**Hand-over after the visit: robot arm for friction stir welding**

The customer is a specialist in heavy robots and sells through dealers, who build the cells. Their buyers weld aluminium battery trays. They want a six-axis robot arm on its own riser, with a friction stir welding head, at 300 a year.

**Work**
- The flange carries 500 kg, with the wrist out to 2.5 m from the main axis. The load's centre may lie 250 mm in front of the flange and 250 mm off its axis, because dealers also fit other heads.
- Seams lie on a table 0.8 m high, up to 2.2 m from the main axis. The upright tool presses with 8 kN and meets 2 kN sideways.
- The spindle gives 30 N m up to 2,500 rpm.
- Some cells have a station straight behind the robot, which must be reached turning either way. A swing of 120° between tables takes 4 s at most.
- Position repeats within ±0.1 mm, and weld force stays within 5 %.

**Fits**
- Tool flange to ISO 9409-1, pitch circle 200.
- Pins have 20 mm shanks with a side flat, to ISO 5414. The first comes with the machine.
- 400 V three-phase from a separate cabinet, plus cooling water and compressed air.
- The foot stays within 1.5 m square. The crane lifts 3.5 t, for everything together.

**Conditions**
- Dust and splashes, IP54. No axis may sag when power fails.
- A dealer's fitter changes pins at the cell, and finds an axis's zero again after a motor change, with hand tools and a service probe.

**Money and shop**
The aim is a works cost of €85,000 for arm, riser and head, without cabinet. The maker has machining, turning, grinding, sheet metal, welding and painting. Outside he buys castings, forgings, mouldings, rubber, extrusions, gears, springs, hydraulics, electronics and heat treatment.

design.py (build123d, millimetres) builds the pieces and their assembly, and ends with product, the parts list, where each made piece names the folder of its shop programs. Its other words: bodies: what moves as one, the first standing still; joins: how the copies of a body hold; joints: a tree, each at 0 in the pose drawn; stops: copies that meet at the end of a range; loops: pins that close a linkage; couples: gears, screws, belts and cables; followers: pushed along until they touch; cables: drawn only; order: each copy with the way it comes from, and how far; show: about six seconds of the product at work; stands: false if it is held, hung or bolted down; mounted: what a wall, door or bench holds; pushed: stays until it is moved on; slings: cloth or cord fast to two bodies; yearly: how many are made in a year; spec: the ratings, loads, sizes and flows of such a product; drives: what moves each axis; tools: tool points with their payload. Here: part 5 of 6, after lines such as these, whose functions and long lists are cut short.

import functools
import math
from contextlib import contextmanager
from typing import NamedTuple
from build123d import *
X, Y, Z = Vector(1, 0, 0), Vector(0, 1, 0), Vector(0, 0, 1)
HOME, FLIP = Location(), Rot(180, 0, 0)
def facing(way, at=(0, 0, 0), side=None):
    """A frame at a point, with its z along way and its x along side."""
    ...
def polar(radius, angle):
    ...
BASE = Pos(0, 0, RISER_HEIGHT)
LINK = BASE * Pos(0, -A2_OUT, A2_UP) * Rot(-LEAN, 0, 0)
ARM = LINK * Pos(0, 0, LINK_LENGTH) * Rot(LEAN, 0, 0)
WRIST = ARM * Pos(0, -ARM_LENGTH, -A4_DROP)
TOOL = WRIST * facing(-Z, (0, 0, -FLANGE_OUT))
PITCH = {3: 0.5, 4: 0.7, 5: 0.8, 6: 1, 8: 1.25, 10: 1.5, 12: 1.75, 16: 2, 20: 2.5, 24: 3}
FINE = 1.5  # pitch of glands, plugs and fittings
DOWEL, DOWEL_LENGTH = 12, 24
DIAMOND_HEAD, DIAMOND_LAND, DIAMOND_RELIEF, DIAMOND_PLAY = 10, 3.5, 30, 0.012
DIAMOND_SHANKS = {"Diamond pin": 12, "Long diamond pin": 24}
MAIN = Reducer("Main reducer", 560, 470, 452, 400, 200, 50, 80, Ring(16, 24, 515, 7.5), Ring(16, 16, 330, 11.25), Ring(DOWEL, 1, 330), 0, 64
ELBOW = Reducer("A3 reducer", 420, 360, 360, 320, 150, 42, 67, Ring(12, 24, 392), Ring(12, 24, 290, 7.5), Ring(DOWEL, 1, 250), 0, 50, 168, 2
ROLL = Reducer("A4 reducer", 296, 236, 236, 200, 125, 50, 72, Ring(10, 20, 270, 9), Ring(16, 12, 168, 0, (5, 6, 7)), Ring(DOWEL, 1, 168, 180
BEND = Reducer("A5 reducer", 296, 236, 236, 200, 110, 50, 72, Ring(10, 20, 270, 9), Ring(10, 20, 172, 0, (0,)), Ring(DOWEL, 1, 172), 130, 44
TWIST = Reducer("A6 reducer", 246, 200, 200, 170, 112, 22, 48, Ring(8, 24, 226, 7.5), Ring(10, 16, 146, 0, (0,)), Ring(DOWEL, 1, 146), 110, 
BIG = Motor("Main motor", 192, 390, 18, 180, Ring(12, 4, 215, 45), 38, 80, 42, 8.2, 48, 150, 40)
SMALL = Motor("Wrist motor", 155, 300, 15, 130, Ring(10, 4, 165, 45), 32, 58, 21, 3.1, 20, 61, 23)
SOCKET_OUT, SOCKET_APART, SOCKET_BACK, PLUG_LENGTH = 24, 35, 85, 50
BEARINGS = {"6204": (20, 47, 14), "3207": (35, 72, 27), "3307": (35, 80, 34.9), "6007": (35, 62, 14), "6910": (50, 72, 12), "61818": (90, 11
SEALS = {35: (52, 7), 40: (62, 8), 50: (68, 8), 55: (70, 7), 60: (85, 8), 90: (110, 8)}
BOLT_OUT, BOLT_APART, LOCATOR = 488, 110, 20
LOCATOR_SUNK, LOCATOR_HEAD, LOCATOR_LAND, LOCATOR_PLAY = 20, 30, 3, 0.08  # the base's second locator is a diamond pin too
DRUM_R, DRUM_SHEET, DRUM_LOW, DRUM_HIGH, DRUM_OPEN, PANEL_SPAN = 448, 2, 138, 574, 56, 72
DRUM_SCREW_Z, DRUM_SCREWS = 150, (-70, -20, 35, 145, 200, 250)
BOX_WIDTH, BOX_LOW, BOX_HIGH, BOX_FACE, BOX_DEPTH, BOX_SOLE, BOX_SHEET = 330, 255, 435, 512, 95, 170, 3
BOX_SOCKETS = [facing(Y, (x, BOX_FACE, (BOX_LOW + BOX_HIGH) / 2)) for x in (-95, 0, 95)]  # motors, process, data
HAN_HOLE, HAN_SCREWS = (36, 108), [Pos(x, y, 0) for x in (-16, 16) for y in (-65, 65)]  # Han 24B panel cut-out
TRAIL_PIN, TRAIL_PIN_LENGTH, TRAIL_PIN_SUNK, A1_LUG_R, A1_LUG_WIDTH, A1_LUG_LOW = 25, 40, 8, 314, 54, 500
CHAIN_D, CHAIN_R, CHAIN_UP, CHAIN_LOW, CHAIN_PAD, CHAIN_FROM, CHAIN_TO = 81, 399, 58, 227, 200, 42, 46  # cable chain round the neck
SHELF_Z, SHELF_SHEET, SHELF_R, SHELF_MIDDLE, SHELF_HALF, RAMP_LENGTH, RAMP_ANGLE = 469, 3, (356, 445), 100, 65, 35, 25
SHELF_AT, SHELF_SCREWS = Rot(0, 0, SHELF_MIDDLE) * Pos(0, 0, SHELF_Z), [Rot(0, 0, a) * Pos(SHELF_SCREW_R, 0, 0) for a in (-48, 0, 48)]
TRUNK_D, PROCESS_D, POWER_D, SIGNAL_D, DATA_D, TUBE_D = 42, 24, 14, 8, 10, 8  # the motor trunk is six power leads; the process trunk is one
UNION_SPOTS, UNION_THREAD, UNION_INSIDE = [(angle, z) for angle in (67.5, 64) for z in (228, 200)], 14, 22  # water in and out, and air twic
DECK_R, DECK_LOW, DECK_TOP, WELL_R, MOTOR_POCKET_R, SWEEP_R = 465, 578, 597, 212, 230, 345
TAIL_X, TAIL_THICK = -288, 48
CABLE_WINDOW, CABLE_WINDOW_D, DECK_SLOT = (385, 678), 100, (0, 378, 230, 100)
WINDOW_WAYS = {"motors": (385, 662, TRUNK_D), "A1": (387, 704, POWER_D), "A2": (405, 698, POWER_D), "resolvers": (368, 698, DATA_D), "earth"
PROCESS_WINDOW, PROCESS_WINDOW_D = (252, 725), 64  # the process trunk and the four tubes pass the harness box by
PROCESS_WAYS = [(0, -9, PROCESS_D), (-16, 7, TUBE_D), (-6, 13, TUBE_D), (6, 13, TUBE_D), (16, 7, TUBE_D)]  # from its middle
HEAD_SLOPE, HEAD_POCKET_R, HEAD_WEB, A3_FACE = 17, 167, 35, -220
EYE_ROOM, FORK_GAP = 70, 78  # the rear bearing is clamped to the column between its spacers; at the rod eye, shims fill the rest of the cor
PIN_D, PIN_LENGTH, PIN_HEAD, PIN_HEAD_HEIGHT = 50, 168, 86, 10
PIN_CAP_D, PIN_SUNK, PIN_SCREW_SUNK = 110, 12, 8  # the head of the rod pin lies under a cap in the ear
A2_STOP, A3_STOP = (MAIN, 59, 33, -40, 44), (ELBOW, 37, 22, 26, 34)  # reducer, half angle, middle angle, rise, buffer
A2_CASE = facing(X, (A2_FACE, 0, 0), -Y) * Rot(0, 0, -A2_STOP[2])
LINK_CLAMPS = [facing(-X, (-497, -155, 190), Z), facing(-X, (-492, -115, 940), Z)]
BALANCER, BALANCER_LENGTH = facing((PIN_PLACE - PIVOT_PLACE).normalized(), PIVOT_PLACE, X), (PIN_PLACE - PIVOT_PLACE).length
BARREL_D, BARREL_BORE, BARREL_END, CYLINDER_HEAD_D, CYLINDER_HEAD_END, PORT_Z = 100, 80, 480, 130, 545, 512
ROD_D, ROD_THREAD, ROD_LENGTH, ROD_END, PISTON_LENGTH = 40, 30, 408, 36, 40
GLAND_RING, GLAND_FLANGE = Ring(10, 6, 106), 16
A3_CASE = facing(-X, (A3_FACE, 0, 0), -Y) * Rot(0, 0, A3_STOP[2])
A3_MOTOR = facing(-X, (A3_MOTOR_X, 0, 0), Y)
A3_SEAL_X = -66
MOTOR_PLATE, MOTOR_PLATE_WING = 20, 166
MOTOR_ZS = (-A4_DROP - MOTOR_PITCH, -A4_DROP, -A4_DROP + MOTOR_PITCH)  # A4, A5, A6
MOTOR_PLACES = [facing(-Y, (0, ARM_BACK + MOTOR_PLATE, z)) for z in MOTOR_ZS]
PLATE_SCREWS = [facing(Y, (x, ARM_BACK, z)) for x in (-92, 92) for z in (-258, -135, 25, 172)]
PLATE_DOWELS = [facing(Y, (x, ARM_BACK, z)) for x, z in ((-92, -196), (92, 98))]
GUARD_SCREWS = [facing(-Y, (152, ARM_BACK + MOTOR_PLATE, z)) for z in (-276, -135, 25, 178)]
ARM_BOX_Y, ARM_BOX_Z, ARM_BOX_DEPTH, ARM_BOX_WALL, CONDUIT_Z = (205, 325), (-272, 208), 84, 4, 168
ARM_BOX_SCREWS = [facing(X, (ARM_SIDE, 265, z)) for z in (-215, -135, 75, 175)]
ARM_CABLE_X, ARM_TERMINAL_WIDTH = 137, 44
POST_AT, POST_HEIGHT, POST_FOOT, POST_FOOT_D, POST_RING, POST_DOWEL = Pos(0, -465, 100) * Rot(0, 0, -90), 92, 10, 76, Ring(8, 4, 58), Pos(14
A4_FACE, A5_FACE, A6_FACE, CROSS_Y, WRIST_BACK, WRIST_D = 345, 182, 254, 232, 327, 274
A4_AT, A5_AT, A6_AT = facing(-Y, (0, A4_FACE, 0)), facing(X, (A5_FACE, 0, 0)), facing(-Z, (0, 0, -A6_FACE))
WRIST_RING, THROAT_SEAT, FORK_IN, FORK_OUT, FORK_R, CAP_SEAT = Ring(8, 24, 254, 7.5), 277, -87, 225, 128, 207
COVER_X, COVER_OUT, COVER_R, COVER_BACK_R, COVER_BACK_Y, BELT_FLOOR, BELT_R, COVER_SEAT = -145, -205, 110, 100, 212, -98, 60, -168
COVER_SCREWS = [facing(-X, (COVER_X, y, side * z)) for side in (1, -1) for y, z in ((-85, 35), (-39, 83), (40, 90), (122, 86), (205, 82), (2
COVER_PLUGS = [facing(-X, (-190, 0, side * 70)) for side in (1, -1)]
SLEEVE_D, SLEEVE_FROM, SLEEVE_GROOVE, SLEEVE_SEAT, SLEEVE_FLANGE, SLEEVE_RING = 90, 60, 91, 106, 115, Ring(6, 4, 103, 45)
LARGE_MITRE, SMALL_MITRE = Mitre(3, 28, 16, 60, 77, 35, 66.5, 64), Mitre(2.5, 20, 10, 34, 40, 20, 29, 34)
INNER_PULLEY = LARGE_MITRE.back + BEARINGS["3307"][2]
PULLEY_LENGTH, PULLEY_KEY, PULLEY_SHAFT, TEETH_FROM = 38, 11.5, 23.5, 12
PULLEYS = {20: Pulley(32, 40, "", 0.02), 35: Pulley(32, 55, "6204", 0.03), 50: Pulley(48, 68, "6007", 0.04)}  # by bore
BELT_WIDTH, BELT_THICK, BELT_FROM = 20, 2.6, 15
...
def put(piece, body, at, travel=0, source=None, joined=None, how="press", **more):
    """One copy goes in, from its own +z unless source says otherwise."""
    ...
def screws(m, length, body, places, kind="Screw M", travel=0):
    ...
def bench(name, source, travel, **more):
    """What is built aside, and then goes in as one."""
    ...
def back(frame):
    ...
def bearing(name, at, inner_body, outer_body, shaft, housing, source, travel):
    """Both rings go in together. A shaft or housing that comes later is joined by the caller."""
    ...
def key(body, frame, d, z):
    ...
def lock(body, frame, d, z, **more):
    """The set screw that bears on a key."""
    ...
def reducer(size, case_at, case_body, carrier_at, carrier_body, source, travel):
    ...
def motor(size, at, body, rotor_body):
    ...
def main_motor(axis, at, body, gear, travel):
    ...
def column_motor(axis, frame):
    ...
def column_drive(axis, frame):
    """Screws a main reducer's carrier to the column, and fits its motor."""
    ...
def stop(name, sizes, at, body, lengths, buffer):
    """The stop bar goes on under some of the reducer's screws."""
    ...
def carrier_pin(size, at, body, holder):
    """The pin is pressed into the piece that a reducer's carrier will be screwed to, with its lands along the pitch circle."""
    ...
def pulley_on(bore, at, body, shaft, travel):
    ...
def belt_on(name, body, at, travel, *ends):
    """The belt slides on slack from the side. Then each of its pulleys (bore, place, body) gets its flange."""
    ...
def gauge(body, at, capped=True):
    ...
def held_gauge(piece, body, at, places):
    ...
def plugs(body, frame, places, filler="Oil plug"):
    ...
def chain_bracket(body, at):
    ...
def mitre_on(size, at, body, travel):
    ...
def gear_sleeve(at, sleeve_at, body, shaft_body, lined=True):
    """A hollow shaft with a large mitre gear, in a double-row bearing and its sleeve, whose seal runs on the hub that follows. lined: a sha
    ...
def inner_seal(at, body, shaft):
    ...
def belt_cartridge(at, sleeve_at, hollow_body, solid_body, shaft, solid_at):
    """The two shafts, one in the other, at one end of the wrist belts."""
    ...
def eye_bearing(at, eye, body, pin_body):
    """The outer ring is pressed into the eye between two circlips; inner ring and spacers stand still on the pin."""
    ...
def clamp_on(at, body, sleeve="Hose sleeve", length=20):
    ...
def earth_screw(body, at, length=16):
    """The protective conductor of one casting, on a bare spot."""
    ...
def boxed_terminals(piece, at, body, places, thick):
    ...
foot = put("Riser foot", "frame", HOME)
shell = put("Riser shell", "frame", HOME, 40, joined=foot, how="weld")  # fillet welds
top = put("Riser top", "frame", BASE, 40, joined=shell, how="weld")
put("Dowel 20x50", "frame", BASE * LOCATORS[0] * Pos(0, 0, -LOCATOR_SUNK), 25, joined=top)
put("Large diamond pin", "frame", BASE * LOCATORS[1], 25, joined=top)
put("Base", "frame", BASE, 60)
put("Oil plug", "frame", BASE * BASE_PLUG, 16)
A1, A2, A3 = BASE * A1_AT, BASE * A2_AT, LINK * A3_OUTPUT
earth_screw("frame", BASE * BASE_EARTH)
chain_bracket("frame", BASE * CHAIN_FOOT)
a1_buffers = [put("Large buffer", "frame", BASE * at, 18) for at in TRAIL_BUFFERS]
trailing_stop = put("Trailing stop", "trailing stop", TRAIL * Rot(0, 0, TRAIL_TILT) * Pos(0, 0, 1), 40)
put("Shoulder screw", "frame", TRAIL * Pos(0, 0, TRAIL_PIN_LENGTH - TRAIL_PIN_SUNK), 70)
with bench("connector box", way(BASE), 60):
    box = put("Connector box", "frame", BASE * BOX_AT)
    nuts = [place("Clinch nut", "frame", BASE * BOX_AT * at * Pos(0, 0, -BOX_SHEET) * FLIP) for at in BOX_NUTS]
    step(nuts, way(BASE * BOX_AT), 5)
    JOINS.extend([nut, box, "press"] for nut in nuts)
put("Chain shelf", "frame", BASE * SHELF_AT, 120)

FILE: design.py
screws(8, 16, "frame", [BASE * SHELF_AT * at for at in raised(SHELF_SCREWS, SHELF_SHEET)])
put("Drum", "frame", BASE, 460)  # for service it springs open by hand, at 130 N/mm2, and comes off forward under the column
for angle in DRUM_SCREWS:
    screws(6, 12, "frame", [BASE * round_drum(angle, PANEL_R)])
with bench("drum panel", way(BASE, 0, 1, 0), 150):
    put("Drum panel", "frame", BASE)
    for at in UNIONS:
        put("Bulkhead union", "frame", BASE * at, 26)
        put("Union nut", "frame", BASE * at * Pos(0, 0, -DRUM_SHEET - 0.1) * FLIP, 24)
for angle, z in LAP_SCREWS:
    screws(4.8, 9.5, "frame", [BASE * round_drum(angle, PANEL_R + DRUM_SHEET, z)], "Tapping screw ")
for at in BOX_SOCKETS:
    step([place(half, "frame", BASE * at) for half in ("Panel socket", "Panel plug")], way(BASE * at), 16)
    screws(4, 10, "frame", [BASE * at * screw for screw in raised(HAN_SCREWS, 4)])

# Column
with bench("column", way(BASE), 130):
    column = put("Column", "column", BASE)
    for at in (A1, A2):
        carrier_pin(MAIN, at, "column", column)
    chain_bracket("column", BASE * CHAIN_HEAD)
a1_motor, a1_gear = column_drive("A1", A1)
for at in (A1_GAUGE, A2_GAUGE):
    gauge("column", BASE * at)
earth_screw("column", BASE * COLUMN_EARTH)
RDC = BASE * RDC_AT
put("Resolver box", "column", RDC, 30)
screws(6, 16, "column", [RDC * at for at in raised(RDC_FEET, RDC_FLOOR)])
put("Resolver board", "column", RDC * Pos(0, 0, BOARD_UP), 45)
screws(3, 6, "column", [RDC * Pos(x, y, BOARD_UP + BOARD_THICK) for x, y in BOARD_HOLES])
step([place("Cable gland", "column", RDC * at) for at in RDC_GLANDS], way(RDC * RDC_GLANDS[0]), 10)
put("Resolver lid", "column", RDC * Pos(0, 0, RDC_SIZE[2]), 20)
screws(4, 10, "column", [RDC * Pos(x, y, RDC_SIZE[2] + LID_SHEET) for x, y in RDC_LID_SCREWS])
LEFT = way(HOME, -1, 0, 0)
put("Cable entry", "column", BASE * facing(X, (TAIL_X + 14, *CABLE_WINDOW)), 45, LEFT, column)
put("Process entry", "column", BASE * facing(X, (TAIL_X + 14, *PROCESS_WINDOW)), 45, LEFT, column)
box = put("Harness box", "column", BASE, 30, LEFT)
put(f"Hose cuff {CONDUIT_D}", "column", BASE * HARNESS_SPOUT, 24, joined=box)
for at in HARNESS_SCREWS:
    put("Compression limiter", "column", BASE * at, 8, joined=box)
screws(6, 16, "column", [BASE * at for at in raised(HARNESS_SCREWS, HARNESS_WALL)])
with bench("harness lid", LEFT, 150):
    put("Harness lid", "column", BASE)
    boxed_terminals("Harness terminals", BASE * HARNESS_RAIL, "column", TERMINAL_SCREWS, LID_SHEET)
    screws(8, 16, "column", [BASE * LID_EARTH * Pos(0, 0, -LID_SHEET) * FLIP])
    put("Earth lug", "column", BASE * LID_EARTH, 18)
    put("Earth nut", "column", BASE * LID_EARTH * Pos(0, 0, LUG_THICK), 16)
screws(4.2, 16, "column", [BASE * at for at in raised(HARNESS_LID, LID_SHEET)], "Tapping screw ")
put("Deck bracket", "column", BASE, 20)
screws(10, 25, "column", [BASE * at for at in raised(DECK_BRACKET_SCREWS, DECK_BRACKET_SHEET)])
DECK_HOSE, DECK_CONDUIT = (BASE * Pos(*at, z) * Rot(0, 0, -90) for at, z in ((DECK_CLAMP, DECK_TOP + DECK_BRACKET_SHEET), (DECK_GUIDE, DECK_TOP)))
clamp_on(DECK_HOSE, "column")
clamp_on(DECK_CONDUIT, "column", None)

# Link arm and counterbalance
with bench("link arm", LEFT, 200):
    link = put("Link arm", "link", LINK)
    carrier_pin(ELBOW, A3, "link", link)
    a2_reducer = reducer(MAIN, LINK * A2_CASE, "link", A2, "column", way(A2), 160)
    stop("A2 stop", A2_STOP, LINK * A2_CASE, "link", (60, 70), "Large buffer")
    for at in LINK_PLUGS:
        put("Oil plug", "link", LINK * at * Pos(0, 0, -2), 16)
    earth_screw("link", LINK * LINK_EARTH, 12)
a2_motor, a2_gear = column_drive("A2", A2)
ROD = BALANCER * Pos(0, 0, ROD_FROM)
REAR_EYE, ROD_EYE = BALANCER * facing(X, side=Z), BALANCER * facing(X, (0, 0, BALANCER_LENGTH), -Z)
with bench("counterbalance", way(Rot(21, 0, 0), 0, 1, 0), 260, turn={"at": spot(ROD_EYE), "axis": way(HOME, 1, 0, 0), "angle": 25}):
    eye = put("Rear eye", "cylinder", REAR_EYE)
    foot = put("Cylinder foot", "cylinder", BALANCER, 20, joined=eye, how="weld")
    barrel = put("Cylinder barrel", "cylinder", BALANCER, 20, joined=foot, how="weld")
    head = put("Cylinder head", "cylinder", BALANCER, 20, joined=barrel, how="weld")
    for at in MANIFOLDS:
        put("Manifold", "cylinder", BALANCER * at, 22, joined=head, how="weld")
    put("Breather", "cylinder", BALANCER * BREATHER, 12)
    put("Vent plug", "cylinder", BALANCER * BLEED, 14)
    eye_bearing(REAR_EYE, eye, "cylinder", "column")
    with bench("piston", way(BALANCER), 340):
        rod = put("Piston rod", "rod", ROD)
        put("Piston", "rod", ROD, 40, back(ROD))  # locked and sealed on its thread, as is the rod eye
        put("Piston seal", "rod", ROD * Pos(0, 0, -23), in_place="opened")
    with bench("rod guide", way(BALANCER), 210):
        guide = put("Rod guide", "cylinder", BALANCER)
        put("Rod seal", "cylinder", BALANCER * Pos(0, 0, GLAND_FROM + 18), in_place="opened")
        put("Rod wiper", "cylinder", BALANCER * Pos(0, 0, WIPER_AT), in_place="opened")
        put("O-ring 75x3", "cylinder", BALANCER * Pos(0, 0, GLAND_FROM + 9), in_place="opened")
    screws(10, 30, "cylinder", GLAND_RING.on(BALANCER, CYLINDER_HEAD_END + GLAND_FLANGE))
    with bench("bellows", way(BALANCER), 170):
        bellows = put("Bellows", "cylinder", BALANCER * Pos(0, 0, BELLOWS_FROM), joined=guide)  # its cuffs are stretched over the guide's nose and the rod
        put("Bellows clip", "cylinder", BALANCER * Pos(0, 0, BELLOWS_FROM), 16, back(BALANCER), bellows, "clamp")
        put("Bellows rod clip", "rod", BALANCER * Pos(0, 0, ROD_TO - CUFF), 16, joined=bellows, how="clamp")
    JOINS.append([bellows, rod, "press"])
    eye_bearing(ROD_EYE, put("Rod eye", "rod", ROD_EYE, 40, way(BALANCER)), "rod", "link")
    for at, fitting, end in zip(MANIFOLDS, ("Pressure gauge", "Filling valve"), ("Test coupling", "Vent plug")):
        put("Accumulator", "cylinder", BALANCER * at * ACCUMULATOR_PORT, 16)  # each of these ports has a soft seal under its shoulder
        put(fitting, "cylinder", BALANCER * at * GAUGE_PORT, 14)
        put(end, "cylinder", BALANCER * at * MANIFOLD_END, 12)
REAR_PIN = BASE * PIVOT_FACE * Pos(0, 0, EYE_ROOM)
put("Pivot pin", "column", REAR_PIN, PIN_LENGTH + 5)
put("Eye cap", "column", REAR_PIN, 20)
put("Large washer", "column", REAR_PIN * Pos(0, 0, EYE_CAP_TOP), 10)
screws(12, 220, "column", [REAR_PIN * Pos(0, 0, EYE_CAP_TOP + WASHER)])
for side in (ROD_EYE * FLIP, ROD_EYE):
    put("Fork shim", "link", side * Pos(0, 0, EYE_ROOM / 2), 130, way(BALANCER, 0, -1, 0))
put("Rod pin", "link", LINK * ROD_PIN_SEAT, PIN_LENGTH + 10)
screws(12, 180, "link", [LINK * ROD_PIN_SEAT * Pos(0, 0, -PIN_SCREW_SUNK)])
put("Pin cap", "link", LINK * ROD_PIN_SEAT, 20, joined=link)

# Forearm
with bench("forearm", way(HOME, 1, 0, 0), 120):
    forearm = put("Forearm", "forearm", ARM)
    round_at, diamond_at = (ARM * at for at in PLATE_DOWELS)
    put("Dowel 12x24", "forearm", round_at * Pos(0, 0, -DOWEL_LENGTH / 2), 16, joined=forearm)
    put("Diamond pin", "forearm", facing(Y, diamond_at.position, diamond_at.position - round_at.position), 16, joined=forearm)
    put("Oil seal 40", "forearm", ARM * facing(-X, (A3_SEAL_X + SEALS[40][1], 0, 0)), 110, joined=forearm)
    a3_reducer = reducer(ELBOW, ARM * A3_CASE, "forearm", A3, "link", way(A3), 110)
    stop("A3 stop", A3_STOP, ARM * A3_CASE, "forearm", (50, 60), "Small buffer")
    plugs("forearm", ARM, ARM_PLUGS)
    gauge("forearm", ARM * A3_GAUGE)
    for at in TENSIONERS:
        put("Belt tensioner", "forearm", ARM * at, 200, path=[way(ARM, 5 - SLIDE_PIN_LENGTH, 0, 0), way(ARM, 0, 170, 0)])
screws(12, 60, "link", ELBOW.output_ring.on(A3, HEAD_WEB))
a3_motor, a3_gear = main_motor("A3", ARM * A3_MOTOR, "forearm", "A3 input gear", 260)
LONG = WRIST * facing(Y, (0, CROSS_Y, 0))  # the three long shafts
AFT, FORE = way(LONG), back(LONG)
NOSE, A4 = ARM * NOSE_FACE, WRIST * A4_AT
with bench("A4 shaft", FORE, 780):
    a4_tube = put("A4 tube", "A4 tube", LONG)
    key("A4 tube", LONG, 50, A4_TUBE.keys[0])
    A4_GEAR = LONG * Pos(0, 0, A4_TUBE.low - A4_GEAR_LIP)
    with bench("A4 gear", FORE, 45):
        a4_gear = put("A4 input gear", "A4 tube", A4_GEAR)  # sealant in its keyway
        put("Tube seal", "A4 tube", A4_GEAR * Pos(0, 0, A4_GEAR_LIP - 0.5) * FLIP, 42, AFT, a4_gear)
    lock("A4 tube", A4_GEAR, 50, A4_GEAR_KEY)
    with bench("A4 housing", AFT, 820):
        housing = put("A4 housing", "forearm", NOSE)
        a4_front = bearing("6910", NOSE * Pos(0, 0, ROLL_BEARING - 12), "A4 tube", "forearm", a4_tube, housing, FORE, 110)[0]
        put("Oil seal 50", "forearm", NOSE * Pos(0, 0, ROLL_TAIL), 12, AFT, housing)
        plugs("forearm", NOSE, A4_PLUGS)
A4_REAR = LONG * Pos(0, 0, A4_PULLEY - BEARINGS["6910"][2])
put("Wave washer", "forearm", A4_REAR * Pos(0, 0, -WAVE_ROOM), 190)
bearing("6910", A4_REAR, "A4 tube", "forearm", a4_tube, None, AFT, 190)  # the floating bearing; it and its pulley are set from the tube's end with a depth mandrel
a4_reducer = reducer(ROLL, A4, "forearm", A4, "wrist", FORE, 70)
screws(10, 140, "forearm", ROLL.case_ring.on(A4, -ROLL.front))
key("A4 tube", LONG, 50, A4_TUBE.keys[1])
a4_pulley = pulley_on(50, LONG * Pos(0, 0, A4_PULLEY), "A4 tube", a4_tube, 170)

# Wrist
CROSS, PIVOT, HAND = WRIST * facing(-X, (0, CROSS_Y, 0)), WRIST * facing(-X), WRIST * facing(-Z)
LARGE_STEP, SMALL_STEP = (Rot(0, 0, 180 / size.teeth) for size in (LARGE_MITRE, SMALL_MITRE))
CROSS_HOLLOW, CROSS_SOLID, PIVOT_HOLLOW = CROSS * Rot(0, 0, 180) * LARGE_STEP, CROSS * Rot(0, 0, 180) * SMALL_STEP, PIVOT * LARGE_STEP
with bench("wrist", FORE, 1100):
    wrist = put("Wrist body", "wrist", WRIST)
    plugs("wrist", WRIST, MITRE_PLUGS, "Relief plug")
    for at in A5_BUFFERS:
        put("Wrist buffer", "wrist", WRIST * at, 14)
    with bench("cross cartridge", LEFT, 140):
        cross_large, cross_small, cross_pulley, cross_shaft = belt_cartridge(CROSS_HOLLOW, CROSS, "A6 cross", "A5 cross", "Cross shaft", CROSS_SOLID)
    screws(6, 16, "wrist", SLEEVE_RING.on(CROSS, SLEEVE_SEAT))
    WRIST_REAR_AT = WRIST * WRIST_FACE
    with bench("long shafts", AFT, 100):
        flange = put("Wrist flange", "wrist", WRIST_REAR_AT)
        carrier_pin(ROLL, A4, "wrist", flange)
        a6_front = bearing("3207", LONG * Pos(0, 0, LARGE_MITRE.back), "A6 tube", "wrist", None, flange, FORE, 36)[0]
        put("Oil seal 35", "wrist", WRIST_REAR_AT * Pos(0, 0, WRIST_FLANGE + 6 - SEALS[35][1]), 12, AFT, flange)  # open toward the oil of A4
        tube = put("A6 tube", "A6 tube", LONG, 80)
        inner_seal(LONG, "A6 tube", tube)
        a6_pinion = mitre_on(LARGE_MITRE, LONG, "A6 tube", 30)
        put("Steady bush", "A6 tube", LONG * Pos(0, 0, STEADY_AT), A6_TUBE.high - STEADY_AT + 5, AFT, tube, "glue")  # set with a depth mandrel
        with bench("A5 shaft", FORE, 1120):
            a5_shaft = put("A5 shaft", "A5 rotor", LONG)
            bearing("6204", LONG * Pos(0, 0, SMALL_MITRE.back), "A5 rotor", "A6 tube", a5_shaft, a6_pinion, FORE, 35)
            a5_pinion = mitre_on(SMALL_MITRE, LONG, "A5 rotor", 30)
        JOINS.append([a6_front, tube, "press"])
    screws(8, 30, "wrist", WRIST_RING.on(WRIST_REAR_AT, WRIST_FLANGE))
screws(16, 90, "wrist", ROLL.output_ring.on(A4, A4_FACE - THROAT_SEAT))  # at 100 kN each, their friction carries 11 kN m
held_gauge("A4 gauge holder", "forearm", NOSE * A4_HOLDER, A4_HOLDER_SCREWS)
bearing("6007", LONG * Pos(0, 0, A6_PULLEY - BEARINGS["6007"][2]), "A6 tube", "A4 tube", tube, a4_pulley, AFT, 145)
key("A6 tube", LONG, 35, A6_TUBE.keys[1])
MOTOR_LINES = {axis: ARM * facing(Y, (0, -APEX_TO_ARM, z)) for axis, z in zip(("A4", "A5", "A6"), MOTOR_ZS)}


def arm_belt(axis, z, bore):
    """The jack shaft goes into the bulkhead with its pulley, and the belt goes on while the forearm's back is still open."""
    body, line = axis + " rotor", MOTOR_LINES[axis]
    with bench(axis + " jack shaft", AFT, 180):
        jack = put("Jack shaft", body, line)
        key(body, line, 20, z + PULLEY_KEY)
        wheel = pulley_on(20, line * Pos(0, 0, z), body, jack, 125)
        key(body, line, 20, JACK_SHAFT.keys[2])
        bearing("6204", line * Pos(0, 0, JACK_SHAFT.low), body, "forearm", jack, forearm, FORE, 16)
    return jack, wheel, belt_on(axis + " belt", "forearm", ARM * ARM_BELT_AT[axis], 160, (20, line * Pos(0, 0, z), body), (bore, LONG * Pos(0, 0, z), axis + " tube"))


a4_jack, a4_jack_pulley, a4_belt = arm_belt("A4", A4_PULLEY, 50)
a6_pulley = pulley_on(35, LONG * Pos(0, 0, A6_PULLEY), "A6 tube", tube, 130)
bearing("6204", LONG * Pos(0, 0, COUPLING_FROM - BEARINGS["6204"][2]), "A5 rotor", "A6 tube", a5_shaft, a6_pulley, AFT, 100)
a6_jack, a6_jack_pulley, a6_arm_belt = arm_belt("A6", A6_PULLEY, 35)
key("A5 rotor", LONG, 20, A5_SHAFT.keys[1])
plate = put("Motor plate", "forearm", ARM * PLATE_AT, 30)
for z in MOTOR_ZS:
    put("Slot grommet", "forearm", ARM * PLATE_AT * Pos(z, ARM_CABLE_X, 0), 24, joined=plate)
screws(10, 40, "forearm", [ARM * at for at in raised(PLATE_SCREWS, MOTOR_PLATE)])
wrist_motors = {}
for (axis, line), at, shaft in zip(MOTOR_LINES.items(), MOTOR_PLACES, (a4_jack, a5_shaft, a6_jack)):
    body, coupling_at = axis + " rotor", line * Pos(0, 0, COUPLING_FROM)
    with bench(axis + " drive", AFT, 110):
        wrist_motors[axis] = motor(SMALL, ARM * at, "forearm", body)
        coupling = put("Bellows coupling" if axis == "A5" else "Coupling", body, coupling_at, 60, FORE, wrist_motors[axis][2], "clamp")
        screws(8, 25, body, [coupling_at * COUPLING_SCREWS[1]])
    screws(10, 35, "forearm", flipped(SMALL.ring.on(ARM * at, -SMALL.flange)), travel=SMALL.length + 40)
    screws(8, 25, body, [coupling_at * COUPLING_SCREWS[0]], travel=140)
    JOINS.append([coupling, shaft, "clamp"])
for at, jack in zip(TENSIONERS, JACKS):  # from outside, each belt is set to 350 N a span; it is plucked through the hand hole
    screws(10, JACK_LENGTH, "forearm", [ARM * at * Pos(0, 0, SLIDE_BACK + JACK_LENGTH)], "Set screw M")
    put("Jack nut", "forearm", ARM * jack, 20)
put("Motor guard", "forearm", ARM, 340, AFT)
screws(8, 35, "forearm", [ARM * at for at in raised(GUARD_SCREWS, MOTOR_PLATE)])
earth_screw("forearm", ARM * ARM_EARTH)
with bench("arm box", way(HOME, 1, 0, 0), 100):
    box = put("Arm box", "forearm", ARM)
    for at in ARM_BOX_SCREWS:
        put("Compression limiter", "forearm", ARM * at, 8, back(ARM * at), box)
    put(f"Hose cuff {CONDUIT_D}", "forearm", ARM * ARM_SPOUT, 24, joined=box)
    for at in ARM_BOX_GLANDS:
        put("Cable gland", "forearm", ARM * at, 12)
        put("Gland nut", "forearm", ARM * at * Pos(0, 0, -ARM_BOX_WALL) * FLIP, 100, path=[[round(8 * v, 3) for v in back(ARM * at)], [-90, 0, 0]])
    boxed_terminals("Arm terminals", ARM * ARM_RAIL, "forearm", ARM_RAIL_SCREWS, ARM_BOX_WALL)
screws(6, 16, "forearm", [ARM * at for at in raised(ARM_BOX_SCREWS, ARM_BOX_WALL)], travel=ARM_BOX_DEPTH + 16)
A5, A6 = WRIST * A5_AT, WRIST * A6_AT

with bench("swing", FORE, 320):
    swing = put("Swing housing", "swing", WRIST)
    for room in (A5_PLUGS, A6_PLUGS):
        plugs("swing", WRIST, room, "Relief plug")
    with bench("A6 cartridge", way(HAND), 190):
        hand_large = gear_sleeve(HAND, HAND, "swing", "A6 input", lined=False)[0]
        a6_gear = put("A6 input gear", "A6 input", HAND, 32)
        lock("A6 input", HAND, 35, INNER_PULLEY + PULLEY_KEY)
    screws(6, 16, "swing", SLEEVE_RING.on(HAND, SLEEVE_SEAT))
    a6_reducer = reducer(TWIST, A6, "swing", A6, "flange", way(A6), 80)
    screws(8, 40, "swing", TWIST.case_ring.on(A6, -TWIST.front))
    a5_reducer = reducer(BEND, A5, "swing", A5, "wrist", way(A5), 60)
    screws(10, 40, "swing", BEND.case_ring.on(A5, -BEND.front))
    put("Oil seal 90", "swing", WRIST * TRUNNION_SEAL * Pos(0, 0, SEALS[90][1]) * FLIP, 26, LEFT, swing)
    bearing("61818", WRIST * TRUNNION * Pos(0, 0, -BEARINGS["61818"][2]), "wrist", "swing", None, swing, LEFT, 18)  # the floating bearing: the pivot sleeve slides into it
put("Long diamond pin", "wrist", BEND.dowel.on(A5)[0] * FLIP, 60, way(A5), wrist)
put("Wrist cap", "wrist", WRIST * CAP_FACE, 55)
screws(10, 55, "wrist", BEND.output_ring.on(WRIST * CAP_FACE, CAP_THICK))
with bench("pivot cartridge", LEFT, 260):
    pivot_large, _, pivot_pulley, pivot_shaft = belt_cartridge(PIVOT_HOLLOW, PIVOT, "A6 pivot", "A5 input", "Pivot shaft", PIVOT)
    key("A5 input", PIVOT, 20, -A5_GEAR_KEY)
    a5_gear = put("A5 input gear", "A5 input", PIVOT, 32, back(PIVOT))
    lock("A5 input", PIVOT, 20, -A5_GEAR_KEY)
screws(6, 16, "wrist", SLEEVE_RING.on(PIVOT, SLEEVE_SEAT))
inner_ends = [(35, at * Pos(0, 0, INNER_PULLEY), body) for at, body in ((CROSS_HOLLOW, "A6 cross"), (PIVOT_HOLLOW, "A6 pivot"))]
outer_ends = [(20, at * Pos(0, 0, OUTER_PULLEY), body) for at, body in ((CROSS_SOLID, "A5 cross"), (PIVOT, "A5 input"))]
a6_belt, a5_belt = [cross_pulley, pivot_pulley], []
for bore, at, body in outer_ends:
    key(body, at, bore, PULLEY_KEY)
a6_belt.append(belt_on("Wrist belt", "wrist", PIVOT * Pos(0, 0, INNER_PULLEY), 70, *inner_ends))
for (bore, at, body), shaft in zip(outer_ends, (cross_shaft, pivot_shaft)):
    a5_belt.append(pulley_on(bore, at, body, shaft, 45))
a5_belt.append(belt_on("Wrist belt", "wrist", PIVOT * Pos(0, 0, OUTER_PULLEY), 30, *outer_ends))
for z in (0, PULLEY_LENGTH):  # each idler is turned until its belt has 350 N a span; one screw then clamps both
    put("Idler", "wrist", WRIST * WRIST_IDLER * Pos(0, 0, z), 80)
screws(10, 80, "wrist", [WRIST * WRIST_IDLER * Pos(0, 0, PULLEY_LENGTH + IDLER_SEAT)])
gauge("wrist", WRIST * A5_GAUGE, False)
put("Wrist cover", "wrist", WRIST, 60, LEFT)
screws(8, 35, "wrist", [WRIST * at for at in raised(COVER_SCREWS, COVER_X - COVER_SEAT)])
step([place("Oil plug", "wrist", WRIST * at) for at in COVER_PLUGS], LEFT, 28)  # the belts run dry, and are looked at through these holes

# Flange and welding head
DOWN, UP = way(TOOL), back(TOOL)
with bench("tool flange", DOWN, 20):
    tool_flange = put("Tool flange", "flange", TOOL)
    put("Diamond pin", "flange", TOOL_DOWEL.on(TOOL)[0], 16, joined=tool_flange)
    carrier_pin(TWIST, A6, "flange", tool_flange)
screws(10, 40, "flange", TWIST.output_ring.on(TOOL, FLANGE_SEAT))
held_gauge("A6 gauge holder", "swing", WRIST * A6_HOLDER, A6_HOLDER_SCREWS)
WRIST_HOSE = TOOL * BRACKET_FOOT
with bench("upper adapter", DOWN, 300):
    put("Upper adapter", "flange", TOOL)
    put("Hose bracket", "flange", TOOL, 20, UP)
    screws(8, 20, "flange", [TOOL * at for at in flipped(raised(BRACKET_SCREWS, -BRACKET_SHEET))])
screws(12, 30, "flange", USED_TOOL_RING.on(TOOL, 12))
put("Force sensor", "flange", TOOL, 20)
screws(10, 60, "flange", SENSOR_RING.on(TOOL, SENSOR_SEAT))
put("Signal plug", "flange", TOOL * SENSOR_SOCKET, 14)
adapter = put("Lower adapter", "flange", TOOL, 20)
screws(10, 30, "flange", HUB_RING.on(TOOL, HUB_SEAT))
put("Dowel 8x20", "flange", HOUSING_DOWEL.on(TOOL, HOUSING_FROM - 10)[0], 14, joined=adapter)
with bench("spindle", DOWN, 30):
    spindle_housing = put("Spindle housing", "flange", TOOL)
    with bench("spindle cartridge", DOWN, 310):
        front = put("Front housing", "flange", TOOL)
        with bench("spindle shaft", DOWN, 320):
            shaft = put("Spindle shaft", "spindle", TOOL)
            for at in DRIVE_PINS.on(TOOL, SPINDLE_NOSE - 10):
                put("Dowel 8x20", "spindle", at, 14, joined=shaft)
            put("Nose cap", "flange", TOOL, 320, UP)
            stack = [bearing("7012", TOOL * Pos(0, 0, SPACER_FROM + SPACER), "spindle", "flange", shaft, front, UP, 310)]
            put("Inner spacer", "spindle", TOOL, 290, UP)
            put("Outer spacer", "flange", TOOL, 290, UP)
            stack += [bearing("7012", TOOL * Pos(0, 0, z), "spindle", "flange", shaft, front, UP, 280) for z in (STACK_FROM + BEARINGS["7012"][2], STACK_FROM)]
            put("Lock nut", "spindle", TOOL * Pos(0, 0, STACK_FROM), 240, UP)
        screws(6, 16, "flange", CAP_RING.on(TOOL, FRONT_TO - 7))
        spindle_rotor = put("Spindle rotor", "spindle", TOOL, 220, UP, shaft)
        with bench("spindle stator", UP, 240):
            jacket = put("Water jacket", "flange", TOOL)
            spindle_stator = put("Spindle stator", "flange", TOOL, 130, UP, jacket)
            for z in JACKET_GROOVES:
                put("O-ring 185x3", "flange", TOOL * Pos(0, 0, z + 2), in_place="opened")
        JOINS.append([jacket, front, "press"])
        put("Spindle resolver rotor", "spindle", TOOL, 50, UP, shaft)
        bearing("6007", TOOL * Pos(0, 0, REAR_BEARING), "spindle", "flange", shaft, None, UP, 20)
    screws(8, 20, "flange", NOSE_RING.on(TOOL, FRONT_TO - 8))
    with bench("rear shield", UP, 60):
        shield = put("Rear shield", "flange", TOOL)
        put("Spindle resolver stator", "flange", TOOL, 24, joined=shield)
    for at in raised(SHIELD_SCREWS, SHIELD_SUNK + 25):
        put("Set screw M6x25", "flange", TOOL * at, 30)
    put("Clamp ring", "flange", TOOL, 380)
    put("Service gland", "flange", TOOL * SERVICE_GLAND, 18)
screws(10, 35, "flange", HOUSING_RING.on(TOOL, COLLAR_TO - NOTCH_DEPTH))
for at in AIR_PORTS:
    put("Air fitting", "flange", TOOL * at, 36)
for at in WATER_PORTS:
    put("Water fitting", "flange", TOOL * at, 16)
put("Tool holder", "spindle", TOOL, 30)
screws(6, 20, "spindle", HOLDER_RING.on(TOOL, HOLDER_SEAT))
put("Stir pin", "spindle", TOOL * Rot(0, 0, LOCK_ANGLE), 55)
put("Clamping screw", "spindle", TOOL * LOCK_PLACE * Pos(0, 0, SHANK_FLAT.place.position.X + LOCK_LENGTH - LOCK_OUT), 20)

# Hose clamps
clamp_on(LINK * LINK_CLAMPS[0], "link")
clamp_on(LINK * LINK_CLAMPS[1], "link", None)
post = put("Hose post", "forearm", ARM * POST_AT, 22)
screws(8, 25, "forearm", POST_RING.on(ARM * POST_AT, POST_FOOT))
ARM_HOSE = ARM * POST_AT * Pos(0, 0, POST_HEIGHT)
put("Dowel 6x16", "forearm", ARM_HOSE * POST_DOWEL * Pos(0, 0, -8), 12, joined=post)
clamp_on(ARM_HOSE, "forearm", "Hose retractor", 25)  # it pays out hose from the loop behind the elbow as the wrist turns
clamp_on(ARM * TAIL_GUIDE, "forearm", None, 25)
clamp_on(WRIST_HOSE, "flange", "Hose elbow", 30)  # with the tool square to the forearm, its elbow keeps A6 above -29
put("Locking nut", "flange", WRIST_HOSE * Pos(0, 0, -BRACKET_SHEET) * FLIP, 18)


# ---- Cables
def cable(d, radius, *legs, finish="black rubber"):
    """A cable along legs (body, frame, corners). Each corner is rounded to the radius, or as far as its neighbours leave room."""
    corners = [(body, (frame * Pos(*point)).position) for body, frame, points in legs for point in points]
    runs = [b - a for (_, a), (_, b) in zip(corners, corners[1:])]
    wishes = [0, *(radius * math.tan(math.radians(a.get_angle(b)) / 2) for a, b in zip(runs, runs[1:])), 0]
    shares = [min(1, run.length / max(a + b, 1e-6)) for run, a, b in zip(runs, wishes, wishes[1:])]
    points = [(*corners[0], runs[0])]
    for k, (body, corner) in enumerate(corners[1:-1], 1):
        before, after, cut = runs[k - 1].normalized(), runs[k].normalized(), wishes[k] * min(shares[k - 1:k + 1])
        points.append((body, corner - before * cut, before))
        if cut > 1:
            turn = math.radians(before.get_angle(after))
            points += [(body, corner + (after - before).normalized() * (cut * math.tan(turn / 4)), before + after)] * (turn > 0.6) + [(body, corner + after * cut, after)]
    points.append((*corners[-1], runs[-1]))
    kept = [point for point, onward in zip(points, points[1:]) if (point[1] - onward[1]).length > d / 2] + points[-1:]
    return {"d": d, "finish": finish, "through": [[body, [round(v, 1) for v in at], [round(v, 3) for v in heading.normalized()]] for body, at, heading in kept]}


def drum_loop(aside=0, inward=0):
    """The way of the cable chain round axis 1, or of a lead in it: from its bracket along the base's cone, up in a bend that rolls along the drum, and back under the column to its other bracket."""
    pitch = (LOOP_FROM - LOOP_END - math.degrees(inward / CHAIN_R)) / 4
    corners = [polar((CHAIN_R + aside) / math.cos(math.radians(pitch / 2 * (k < 4))), LOOP_FROM - k * pitch) for k in range(5)]
    return (("frame", BASE * CHAIN_FOOT, [(x, aside, CHAIN_UP + inward) for x in (-15, 45)]), ("frame", BASE, [(x, y, CHAIN_LOW + inward) for x, y in corners]),
            ("column", BASE, [(x, y, DECK_LOW - CHAIN_UP - inward) for x, y in corners[::-1]]), ("column", BASE * CHAIN_HEAD, [(x, aside, CHAIN_UP + inward) for x in (-45, 15)]))


def into_chain(aside, inward, *corners):
    """From the base's connectors through the cable chain."""
    return (("frame", BASE, corners), ("frame", BASE * CHAIN_FOOT, [(-70, aside, CHAIN_UP + inward)]), *drum_loop(aside, inward), ("column", BASE * CHAIN_HEAD, [(80, aside, CHAIN_UP + inward)]))


def off_socket(socket, z):
    return BOX_SOCKETS[socket].position.X, BOX_INSIDE, z


def off_union(angle, z):
    return [(*polar(PANEL_R + DRUM_SHEET - inside, angle), z) for inside in (UNION_INSIDE - 13, UNION_INSIDE, UNION_INSIDE + 12 * (angle - 61))]


def into_hose(aside, up, _):
    """From the head of the chain up through the deck, out through the column's tail, and on into the mouth of the process hose."""
    y, z, x = PROCESS_WINDOW[0] + aside, PROCESS_WINDOW[1] + up, DECK_CLAMP[0] - aside
    return "column", BASE, [(40 + up / 2, 367 + 0.8 * aside, 542 + up), (-50 + up / 2, 350 + aside, 625 + up), (-160 + up / 2, y, z), (TAIL_X + TAIL_THICK, y, z), (TAIL_X - 20, y, z),
                            (x, y, z), (x, HOSE_MOUTH + 50, HOSE_Z + up), (x, HOSE_MOUTH - 40, HOSE_Z + up)]


def to_plug(body, frame, size, which, straight):
    """The last leg to a motor's power plug (0) or signal plug (1)."""
    return body, frame * motor_sockets(size)[which], [(0, 0, PLUG_LENGTH + straight), (0, 0, PLUG_LENGTH)]


def off_board(gland, straight=45):
    """From a plug on the resolver board out through its gland."""
    y, wall = RDC_GLANDS[gland].position.Y, -RDC_SIZE[0] / 2
    return "column", RDC, [(BOARD_PLUG_X, y, BOARD_UP + BOARD_THICK + 5), (wall + 58, y, BOARD_UP + BOARD_THICK + 5), (wall + 22, y, RDC_GLAND_Z), (wall - 22, y, RDC_GLAND_Z), (wall - 22 - straight, y, RDC_GLAND_Z)]


def off_terminals(name, last):
    """From the harness box out through the window in the column's tail."""
    y, z, _ = WINDOW_WAYS[name]
    return "column", BASE, [(HARNESS_X - HARNESS_DEPTH + TERMINAL_HEIGHT, y, z), (TAIL_X + TAIL_THICK, y, z), (last, y, z)]


def backwards(leg):
    return leg[0], leg[1], leg[2][::-1]


def through(body, clamp, height, half):
    """The straight run through a hose clamp."""
    return body, clamp, [(-half, 0, height), (half, 0, height)]


def off_port(port, straight):
    return "flange", TOOL * port, [(0, 0, 12), (0, 0, 22 + straight)]


def earth_lead(body, frame, lug, straight, *points):
    return cable(6, 20, (body, frame * lug, [(LUG_LENGTH, 0, LUG_UP), (LUG_LENGTH + straight, 0, LUG_UP)]), (body, frame, points), finish="#a8b820 plastic")


SOFT_HOSE_D, LOOP_FROM, LOOP_END, HOSE_MOUTH, HOSE_Z = 50, 16, -88, DECK_CLAMP[1] + 150, DECK_TOP + DECK_BRACKET_SHEET + CLAMP_OUT
TUBE_WAYS = [(-17, -20), (-10, -27.5), (-8.5, -19), (-1.5, -27)]  # in the chain
BOX_INSIDE, TERMINAL_FACE, BOARD_PLUG_X = BOX_FACE - 12, CABLE_WINDOW[0] - TERMINAL_WIDTH / 2, 0
A1_MOTOR, A2_MOTOR = column_motor("A1", A1), column_motor("A2", A2)
ARM_FRONT_Y, ARM_REAR_Y = (ARM_BOX_MIDDLE + side * ARM_TERMINAL_WIDTH / 2 for side in (-1, 1))
GLAND_Z = SERVICE_GLAND.position.Z
# Supply rails, all from the controller's cabinet, which is left out and holds the main switch and the fuses:
#   560 V DC link from 400 V three-phase, through six servo drives: A1 to A3 31 A rated and 70 A peak on 6 mm2, A4 to A6 12 A and 33 A on 2.5 mm2 (motor trunk, socket 1)
#   24 V 10 A from the drives' brake outputs: six spring brakes of 1.5 A at most, on two cores of each motor's power lead (motor trunk, socket 1)
#   400 V from the spindle's drive, 26 A rated and 40 A peak on 6 mm2, with the spindle's resolver, the force sensor's 24 V 0.3 A and its bus (process trunk, socket 2)
#   24 V 0.3 A for the resolver board, which has a fuse of 0.5 A, with its RS-485 link (data cable, socket 3); the board excites and reads the six resolvers, and keeps the mastering data
# The two-channel stop circuit of pendant and gates takes the torque off all drives and drops the brake rail. There is no fan: water cools the spindle.
# Water and air come in by four unions of their own. Their tubes and the process trunk run unbroken to the welding head, and enter no electrical box.
CABLES = [
    # the cable chain round axis 1 (three-way chain of 81, clear bore 68, bending to R110); its upper run lies on the shelf, and beyond it spans to the bend
    cable(CHAIN_D, 400, *drum_loop(), finish="black plastic"),
    # in it motor trunk, process trunk, data cable and the tubes; each trunk is a loose bundle of leads of 14 at most, so the bend has 10 of their diameters
    cable(TRUNK_D, 400, *into_chain(12, 0, off_socket(0, 372), (-95, 350, 372), (150, 385, 320)), ("column", BASE, [(*polar(414, 80), 548)]), backwards(off_terminals("motors", -100))),
    cable(PROCESS_D, 400, *into_chain(-21.5, 0, off_socket(1, 305), (0, 350, 305), (135, 345, 285)), into_hose(*PROCESS_WAYS[0])),
    cable(DATA_D, 300, *into_chain(-9, 26, off_socket(2, 388), (95, 410, 388), (185, 340, 345)), ("column", BASE, [(130, 352, 492), (30, 337, 540)]), backwards(off_board(3, 68))),
    *(cable(TUBE_D, 400, *into_chain(*in_chain, *off_union(*union)), into_hose(*in_window), finish=colour + " plastic")
      for union, in_chain, in_window, colour in zip(UNION_SPOTS, TUBE_WAYS, PROCESS_WAYS[1:], ("white", "#2446b4", "white", "#2446b4"))),
    # A1 and A2: power with brake, and resolver
    cable(POWER_D, 70, off_terminals("A1", -120), ("column", BASE, [(-35, 300, 740)]), to_plug("column", A1_MOTOR, BIG, 0, 170)),
    cable(SIGNAL_D, 40, off_board(1, 70), ("column", BASE, [(35, 190, 720)]), to_plug("column", A1_MOTOR, BIG, 1, 120)),
    cable(POWER_D, 70, off_terminals("A2", -20), ("column", BASE, [(120, 300, 770), (130, 40, 900), (128, -60, 1080), (128, -380, 1080)]), to_plug("column", A2_MOTOR, BIG, 0, 30)),
    cable(SIGNAL_D, 40, off_board(0, 35), ("column", BASE, [(75, 190, 680), (150, 90, 780), (150, -70, 1010), (128, -160, 1010), (128, -380, 1010)]), to_plug("column", A2_MOTOR, BIG, 1, 30)),
    # the four resolvers of the forearm, as far as the conduit
    cable(DATA_D, 60, off_board(2, 45), ("column", BASE, [(-40, 320, 700)]), backwards(off_terminals("resolvers", -150))),
    # conduit with the leads of A3 to A6, through the link arm
    cable(CONDUIT_D, 330, ("column", BASE, [(CONDUIT_SPOUT[0], TERMINAL_FACE, CONDUIT_SPOUT[1]), (CONDUIT_SPOUT[0], 260, CONDUIT_SPOUT[1]), (CONDUIT_SPOUT[0], 215, CONDUIT_SPOUT[1]), (-440, 100, 642), (DECK_GUIDE[0], -10, 653)]), through("column", DECK_CONDUIT, GUIDE_OUT, 22),
          ("column", BASE, [(DECK_GUIDE[0], -330, 653), (-405, -690, 745)]), ("link", LINK, [(-390, -72, -30), (-390, -72, 120), (-385, 0, 420), (-385, 0, 950), (-392, 0, 1180), (-500, -10, 1375), (-385, -55, 1580)]),
          ("forearm", ARM, [(-120, -315, 188), (200, -290, 175), (ARM_SPOUT.position.X, 60, CONDUIT_Z), (ARM_SPOUT.position.X, ARM_FRONT_Y, CONDUIT_Z)]), finish="black plastic"),
    # A3, then A4 to A6: power with brake, and resolver
    *(cable(d, 50, ("forearm", ARM, [(gland.position.X, ARM_FRONT_Y, gland.position.Z), (gland.position.X, BIG.square / 2 + SOCKET_OUT, gland.position.Z)]), to_plug("forearm", ARM * A3_MOTOR, BIG, which, 30))
      for gland, which, d in zip(ARM_BOX_GLANDS[-2:], (1, 0), (SIGNAL_D, POWER_D))),
    *(cable(d, 60, ("forearm", ARM, [(ARM_CABLE_X, ARM_REAR_Y, (at * motor_sockets(SMALL)[which]).position.Z), (ARM_CABLE_X, 420, (at * motor_sockets(SMALL)[which]).position.Z)]), to_plug("forearm", ARM * at, SMALL, which, 40))
      for at in MOTOR_PLACES for which, d in enumerate((POWER_D, SIGNAL_D))),
    # protective conductors of base, column, harness lid, link arm and forearm; each motor and the spindle has one in its power lead
    earth_lead("frame", BASE, BASE_EARTH, 30, (-122, 400, 310), (-95, 450, 310), (-95, BOX_INSIDE, 310)),
    earth_lead("column", BASE, COLUMN_EARTH, 14, (-222, *WINDOW_WAYS["earth"][:2]), (HARNESS_X - HARNESS_DEPTH + TERMINAL_HEIGHT, *WINDOW_WAYS["earth"][:2])),
    earth_lead("column", BASE, LID_EARTH, 24, (-490, 446, 644), (-490, CABLE_WINDOW[0] + TERMINAL_WIDTH / 2, 644)),
    earth_lead("link", LINK, LINK_EARTH, 24, (-350, -112, -85), (-390, -72, -10)),
    earth_lead("forearm", ARM, ARM_EARTH, 24, (160, 218, -150), (160, ARM_FRONT_Y, -150)),

    # process hose, outside the arm; its reserve lies in a loop behind the elbow
    cable(HOSE_D, 330, ("column", BASE, [(DECK_CLAMP[0], HOSE_MOUTH, HOSE_Z)]), through("column", DECK_HOSE, CLAMP_OUT, 90), ("column", BASE, [(DECK_CLAMP[0], -770, HOSE_Z)]),
          ("link", LINK * LINK_CLAMPS[0], [(-300, 0, CLAMP_OUT)]), through("link", LINK * LINK_CLAMPS[0], CLAMP_OUT, 90),
          ("link", LINK, [(-580, -150, 600)]), through("link", LINK * LINK_CLAMPS[1], GUIDE_OUT, 22), ("link", LINK, [(-548, -115, 1060), (-550, 40, 1390)]), ("forearm", ARM, [(-470, 1000, 510), (0, 940, 530)]),
          ("forearm", ARM * TAIL_GUIDE, [(-150, 0, GUIDE_OUT), (-22, 0, GUIDE_OUT)]), ("forearm", ARM_HOSE, [(-90 - RETRACTOR_LENGTH, 0, CLAMP_OUT), (90, 0, CLAMP_OUT), (280, 0, CLAMP_OUT)]),
          ("flange", WRIST_HOSE, [(-ELBOW_RISE - ELBOW_R, ELBOW_R + 200, CLAMP_OUT), (-ELBOW_RISE - ELBOW_R, ELBOW_R, CLAMP_OUT)]), finish="black plastic"),
    # its soft end to the welding head
    cable(SOFT_HOSE_D, 60, ("flange", WRIST_HOSE, [(-20, 0, CLAMP_OUT), (250, 0, CLAMP_OUT)]), ("flange", TOOL, [(265, -25, 250), (205, 0, GLAND_Z), (HOUSING_D / 2 + 24, 0, GLAND_Z)]), finish="black fabric"),
    cable(POWER_D, 45, ("flange", TOOL, [(HOUSING_D / 2 + 24, 3, GLAND_Z + 2), (96, 3, GLAND_Z + 2), (72, 3, CORE_FROM - 24)])),
    cable(6, 20, ("flange", TOOL, [(HOUSING_D / 2 + 24, -7, GLAND_Z - 4), (40, -7, GLAND_Z - 4), (40, -7, RESOLVER_TO)])),
    cable(SIGNAL_D, 40, ("flange", TOOL * SENSOR_SOCKET, [(0, 0, PLUG_LENGTH), (0, 0, PLUG_LENGTH + 55)]), ("flange", WRIST_HOSE, [(130, 30, 40), (170, 0, CLAMP_OUT)])),
    # sealing air, which passes the motor and the ducts of the front housing, and leaves by the gap at the nose cap; then the water to and from the jacket
    cable(TUBE_D, 26, off_port(AIR_PORTS[0], 10), ("flange", TOOL, [(240, 0, 40), (210, 0, GLAND_Z)]), finish="copper"),
    cable(TUBE_D, 26, off_port(AIR_PORTS[1], 18), ("flange", TOOL, [(215, 30, 95), (195, 0, GLAND_Z)]), finish="copper"),
    *(cable(TUBE_D, 28, off_port(port, 30), ("flange", TOOL, [(*polar(167, angle), GLAND_Z), (190, -10, GLAND_Z)])) for port, angle in zip(WATER_PORTS, WATER_ANGLES))]

# ---- What each piece is
ORANGE, BLACK, PALE = "#ee5022 paint", "#18181a paint", "#cfc4b4 paint"
IRON, CAST_ALUMINIUM, ALUMINIUM, C45, ALLOY, S355, SHEET = "ductile iron", "aluminium A356", "aluminium 6061-T6", "steel C45", "alloy steel 42CrMo4", "structural steel S355", "steel DC01"
SHAFTING = "hardened shaft steel"


def threads(*holes):
    return [{"male": False, "d": hole.d, "pitch": hole.pitch, "from": spot(at), "to": spot(at, z=-hole.depth)} for hole in holes if hole.kind == "tap" for at in hole.places]


def thread(d, pitch, low, high, male=True, at=HOME):
    return [{"male": male, "d": d, "pitch": pitch, "from": spot(at, z=high), "to": spot(at, z=low)}]


def made(material, finish, listed=None):
    return {"material": material, "finish": finish, **({"threads": listed} if listed else {})}


def bought(name, finish="steel", material="steel", grams=None, listed=None, **more):
    return {"bought": name, "finish": finish, "material": material, **({"grams": round(grams)} if grams else {}), **({"threads": listed} if listed else {}), **more}


def all_of(sides):
    return [hole for side in sides for hole in side]


MADE = {
    "Riser foot": made(S355, PALE), "Riser shell": made(S355, PALE), "Riser top": made(S355, PALE, threads(*RISER_TOP_HOLES)),
    "Base": made(IRON, ORANGE, threads(*BASE_JIG_HOLES)), "Column": made(IRON, ORANGE), "Link arm": made(IRON, ORANGE), "Forearm": made(CAST_ALUMINIUM, ORANGE, threads(*all_of(ARM_HOLES))), "Wrist body": made(IRON, ORANGE, threads(*WRIST_HOLES[4])),
    "Swing housing": made(IRON, ORANGE, threads(*SWING_HOLES[3])), "Wrist cover": made(CAST_ALUMINIUM, ORANGE), "Motor guard": made(CAST_ALUMINIUM, BLACK),
    "Drum": made(S355, BLACK), "Drum panel": made(SHEET, BLACK), "Connector box": made(SHEET, ORANGE), "Chain shelf": made(SHEET, "zinc steel"), "Deck bracket": made(S355, "zinc steel"), "Hose bracket": made("mild steel S235", "zinc steel"),
    "Harness box": made("PC-ABS V0", "black plastic"), "Harness lid": made(SHEET, BLACK), "Arm box": made("PC-ABS V0", "black plastic"),
    "Resolver box": made(ALUMINIUM, "black anodised aluminium"), "Resolver lid": made(SHEET, BLACK), "Resolver board": made("FR4", "green plastic"),
    "Hose post": made(ALUMINIUM, "aluminium"), "Gauge cartridge": made("brass C360", "brass", thread(10, PITCH[10], -9, -3)),
    "A4 gauge holder": made(S355, ORANGE), "A6 gauge holder": made(S355, ORANGE), "Trailing stop": made(ALLOY, "blackened steel"),
    "A2 stop": made(C45, ORANGE), "A3 stop": made(C45, ORANGE), "Motor adapter": made(ALUMINIUM, ORANGE), "Motor plate": made(ALUMINIUM, BLACK),
    "A4 housing": made(ALUMINIUM, ORANGE), "Wrist flange": made(C45, ORANGE), "Wrist cap": made(C45, ORANGE), "Bearing sleeve": made(C45, "steel"),
    "Hollow shaft": made(ALLOY, "steel"), "Cross shaft": made(ALLOY, "steel"), "Pivot shaft": made(ALLOY, "steel"), "Jack shaft": made(ALLOY, "steel"),
    "A4 tube": made(SHAFTING, "steel"), "A6 tube": made(SHAFTING, "steel"), "A5 shaft": made(SHAFTING, "steel"),
    **{f"Pulley {bore}": made(C45, "blackened steel") for bore in PULLEYS}, "Pulley flange": made(SHEET, "zinc steel"), "Large pulley flange": made(SHEET, "zinc steel"),
    "Rear eye": made(S355, BLACK), "Cylinder foot": made(S355, BLACK), "Cylinder barrel": made(S355, BLACK), "Cylinder head": made(S355, BLACK, threads(*BLEED_HOLES)), "Rod guide": made(IRON, BLACK),
    "Piston rod": made(SHAFTING, "chrome", thread(ROD_THREAD, FINE, 2 - ROD_END, -5) + thread(ROD_THREAD, FINE, ROD_LENGTH + 5, ROD_LENGTH + ROD_END - 4)),
    "Piston": made(IRON, "steel", thread(ROD_THREAD, FINE, -PISTON_LENGTH, 0, False)), "Rod eye": made(ALLOY, BLACK, threads(*ROD_EYE_HOLES)), "Eye spacer": made(C45, "zinc steel"),
    "Manifold": made(S355, BLACK, threads(*MANIFOLD_PORTS, *MANIFOLD_END_HOLES)), "Pivot pin": made(ALLOY, "steel"), "Rod pin": made(ALLOY, "steel"), "Eye cap": made(ALUMINIUM, BLACK),
    "Tool flange": made(ALLOY, "steel"), "Upper adapter": made(C45, "chrome"), "Lower adapter": made(C45, "chrome"), "Spindle housing": made("stainless steel 304", "stainless steel", threads(*HOUSING_SIDE_HOLES)),
    "Clamp ring": made(C45, "chrome"), "Front housing": made(C45, "chrome"), "Nose cap": made(C45, "blackened steel"), "Rear shield": made(C45, "steel"), "Water jacket": made("stainless steel 304", "stainless steel"),
    "Inner spacer": made(C45, "steel"), "Outer spacer": made(C45, "steel"), "Spindle shaft": made(ALLOY, "steel", thread(60, 2, STACK_FROM - 14.5, STACK_FROM)),
    "Tool holder": made(ALLOY, "#5a5550 steel"),
    "Stir pin": made("stainless steel 420", "steel"),
}
UNITS = {
    **{size: f"{'hollow ' * (size is ROLL)}cycloidal reducer, {size.flange} flange, ratio {size.ratio():.0f}, {size.torque} N m at 15 rpm" for size in (MAIN, ELBOW, ROLL, BEND, TWIST)},
    **{size: f"AC servo motor 400 V {size.kw} kW, {size.torque} N m at standstill, with 24 V brake and resolver" for size in (BIG, SMALL)}}
BOUGHT = {
    "Bolt M24x70": bought("socket cap screw M24x70, class 10.9", "blackened steel", listed=thread(24, PITCH[24], -70, 0)),
    **{name: bought(f"hardened diamond locating pin, shank {DOWEL} m6 x {shank}, head {DOWEL} g6 x {DIAMOND_HEAD}") for name, shank in DIAMOND_SHANKS.items()},
    "Large diamond pin": bought(f"hardened diamond locating pin, shank {LOCATOR} m6 x {LOCATOR_SUNK}, head {LOCATOR} d8 x {LOCATOR_HEAD}"),
    "Key": bought("parallel key DIN 6885 A 6x6x20"), "Oil plug": bought("screw plug DIN 908 M16x1.5, magnetic, thread coated with sealant", ORANGE, listed=thread(16, FINE, -12, 0)),
    "Vent plug": bought("screw plug DIN 908 M10x1, thread coated with sealant", "zinc steel", listed=thread(10, 1, -8, 0)), "Breather": bought("sintered breather M10x1", "brass", "brass", listed=thread(10, 1, -8, 0)),
    "Test coupling": bought("hydraulic test coupling M10x1 with cap, 630 bar", "zinc steel", listed=thread(10, 1, -8, 0)), "Steady bush": bought("sintered bronze bush 20x25x20, oil-filled", "bronze", "phosphor bronze"),
    "Relief plug": bought("pressure relief plug M16x1.5, opens at 0.3 bar, thread coated with sealant", "brass", "brass", listed=thread(16, FINE, -12, 0)),
    "Shaft seal": bought("sealing ring G 20x26x4", "#3c7a46 rubber", "rubber NBR"), "Jack nut": {"bought": "ISO4032 M10"},
    "Tube seal": bought("sealing ring G 35x42x4", "#3c7a46 rubber", "rubber NBR"), "Clinch nut": {"bought": "CLINCH M4"}, "Locking nut": {"bought": "ISO7040 M10"},
    "Earth lug": bought("crimped ring lug 10 mm2 for M8", "zinc steel", "copper"),
    **{name: bought(f"slit cable entry disc {d}", "black rubber", "rubber EPDM") for name, d in (("Cable entry", CABLE_WINDOW_D), ("Process entry", PROCESS_WINDOW_D))},
    "Slot grommet": bought("oblong grommet 94 x 24", "black rubber", "rubber EPDM"), f"Hose cuff {CONDUIT_D}": bought(f"cuff for corrugated hose {CONDUIT_D}", "black rubber", "rubber EPDM"),
    "Main input gear": bought(UNITS[MAIN], listed=threads(set_screw_hole(INPUT_HUB, BIG.shaft, INPUT_SCREW))), "A3 input gear": bought(UNITS[ELBOW], listed=threads(set_screw_hole(INPUT_HUB, BIG.shaft, INPUT_SCREW))),
    "A4 input gear": bought(UNITS[ROLL], listed=threads(set_screw_hole(A4_GEAR_HUB, 50, A4_GEAR_KEY))), "A5 input gear": bought(UNITS[BEND], listed=threads(set_screw_hole(34, 20, -A5_GEAR_KEY))),
    "A6 input gear": bought(UNITS[TWIST], listed=threads(set_screw_hole(PULLEYS[35].hub, 35, INNER_PULLEY + PULLEY_KEY))),
    **{name: bought(f"ground mitre gear, module {size.module}, {size.teeth} teeth, case hardened", listed=threads(set_screw_hole(size.hub, size.bore, size.screw)))
       for name, size in (("Large mitre gear", LARGE_MITRE), ("Small mitre gear", SMALL_MITRE))},
    "Coupling": bought("rigid keyed clamp coupling 32 / 20", "blackened steel", listed=threads(COUPLING_THREADS)),
    "Bellows coupling": bought("keyed metal bellows clamp coupling 32 / 20, 60 N m, 1.5 axial and 0.2 radial", "stainless steel", listed=threads(COUPLING_THREADS)),
    "Wave washer": bought(f"wave washer for ball bearings {WAVE_BORE}x{WAVE_D}x{WAVE_SHEET}, 5 free, 270 N at {WAVE_ROOM}", "blackened steel", "spring steel", flexible=True),
    "Belt tensioner": bought(f"belt tensioner with roller {IDLER_D} x 22 on a sealed bearing, sliding on two pins", "zinc steel"),
    **{name + " belt": bought(f"high-power toothed belt {size.length}-8M-{BELT_WIDTH}", "black rubber", "rubber") for name, size in {**ARM_BELTS, "Wrist": WRIST_BELT}.items()},
    "Idler": bought(f"belt idler {IDLER_D} x 22 on a sealed bearing, with eccentric hub"), "Earth nut": {"bought": "ISO4032 M8"}, "Compression limiter": bought(f"knurled compression limiter for M6, {LIMITER_D} x {HARNESS_WALL}", "zinc steel", "steel"), "Gauge cap": bought("protective cap 16", "#f0a818 plastic", "TPE"),
    "Shoulder screw": bought("shoulder screw ISO 7379 25x40, M20", "blackened steel", listed=thread(20, PITCH[20], -TRAIL_PIN_LENGTH - 27, -TRAIL_PIN_LENGTH)),
    "Chain bracket": bought(f"mounting bracket with strain relief for three-way chain {CHAIN_D}", "black plastic", "PA6-GF30"),
    "Wrist buffer": bought("polyurethane buffer 30 x 12 with M8 stud", "white plastic", "TPU", listed=thread(8, PITCH[8], -8, 0)),
    **{name: bought(f"dress pack retractor 70, {RETRACTOR_TRAVEL} of travel", *look) for name, look in (("Retractor clamp", ("#b8b8b4 aluminium", "aluminium")), ("Hose retractor", ("black plastic", "PA6")))},
    "Power plug M40": bought("round power plug M40, keyed, 630 V 75 A", "#9a9a9a steel", "zinc", 260, thread(40, 1, 1, 12, False)),
    "Power plug M23": bought("round power plug M23, keyed, 630 V 30 A", "#9a9a9a steel", "zinc", 110, thread(23, 1, 1, 12, False)), "Signal plug": bought("round signal plug M17, keyed, 12 poles", "#9a9a9a steel", "zinc", 50, thread(17, 1, 1, 12, False)),
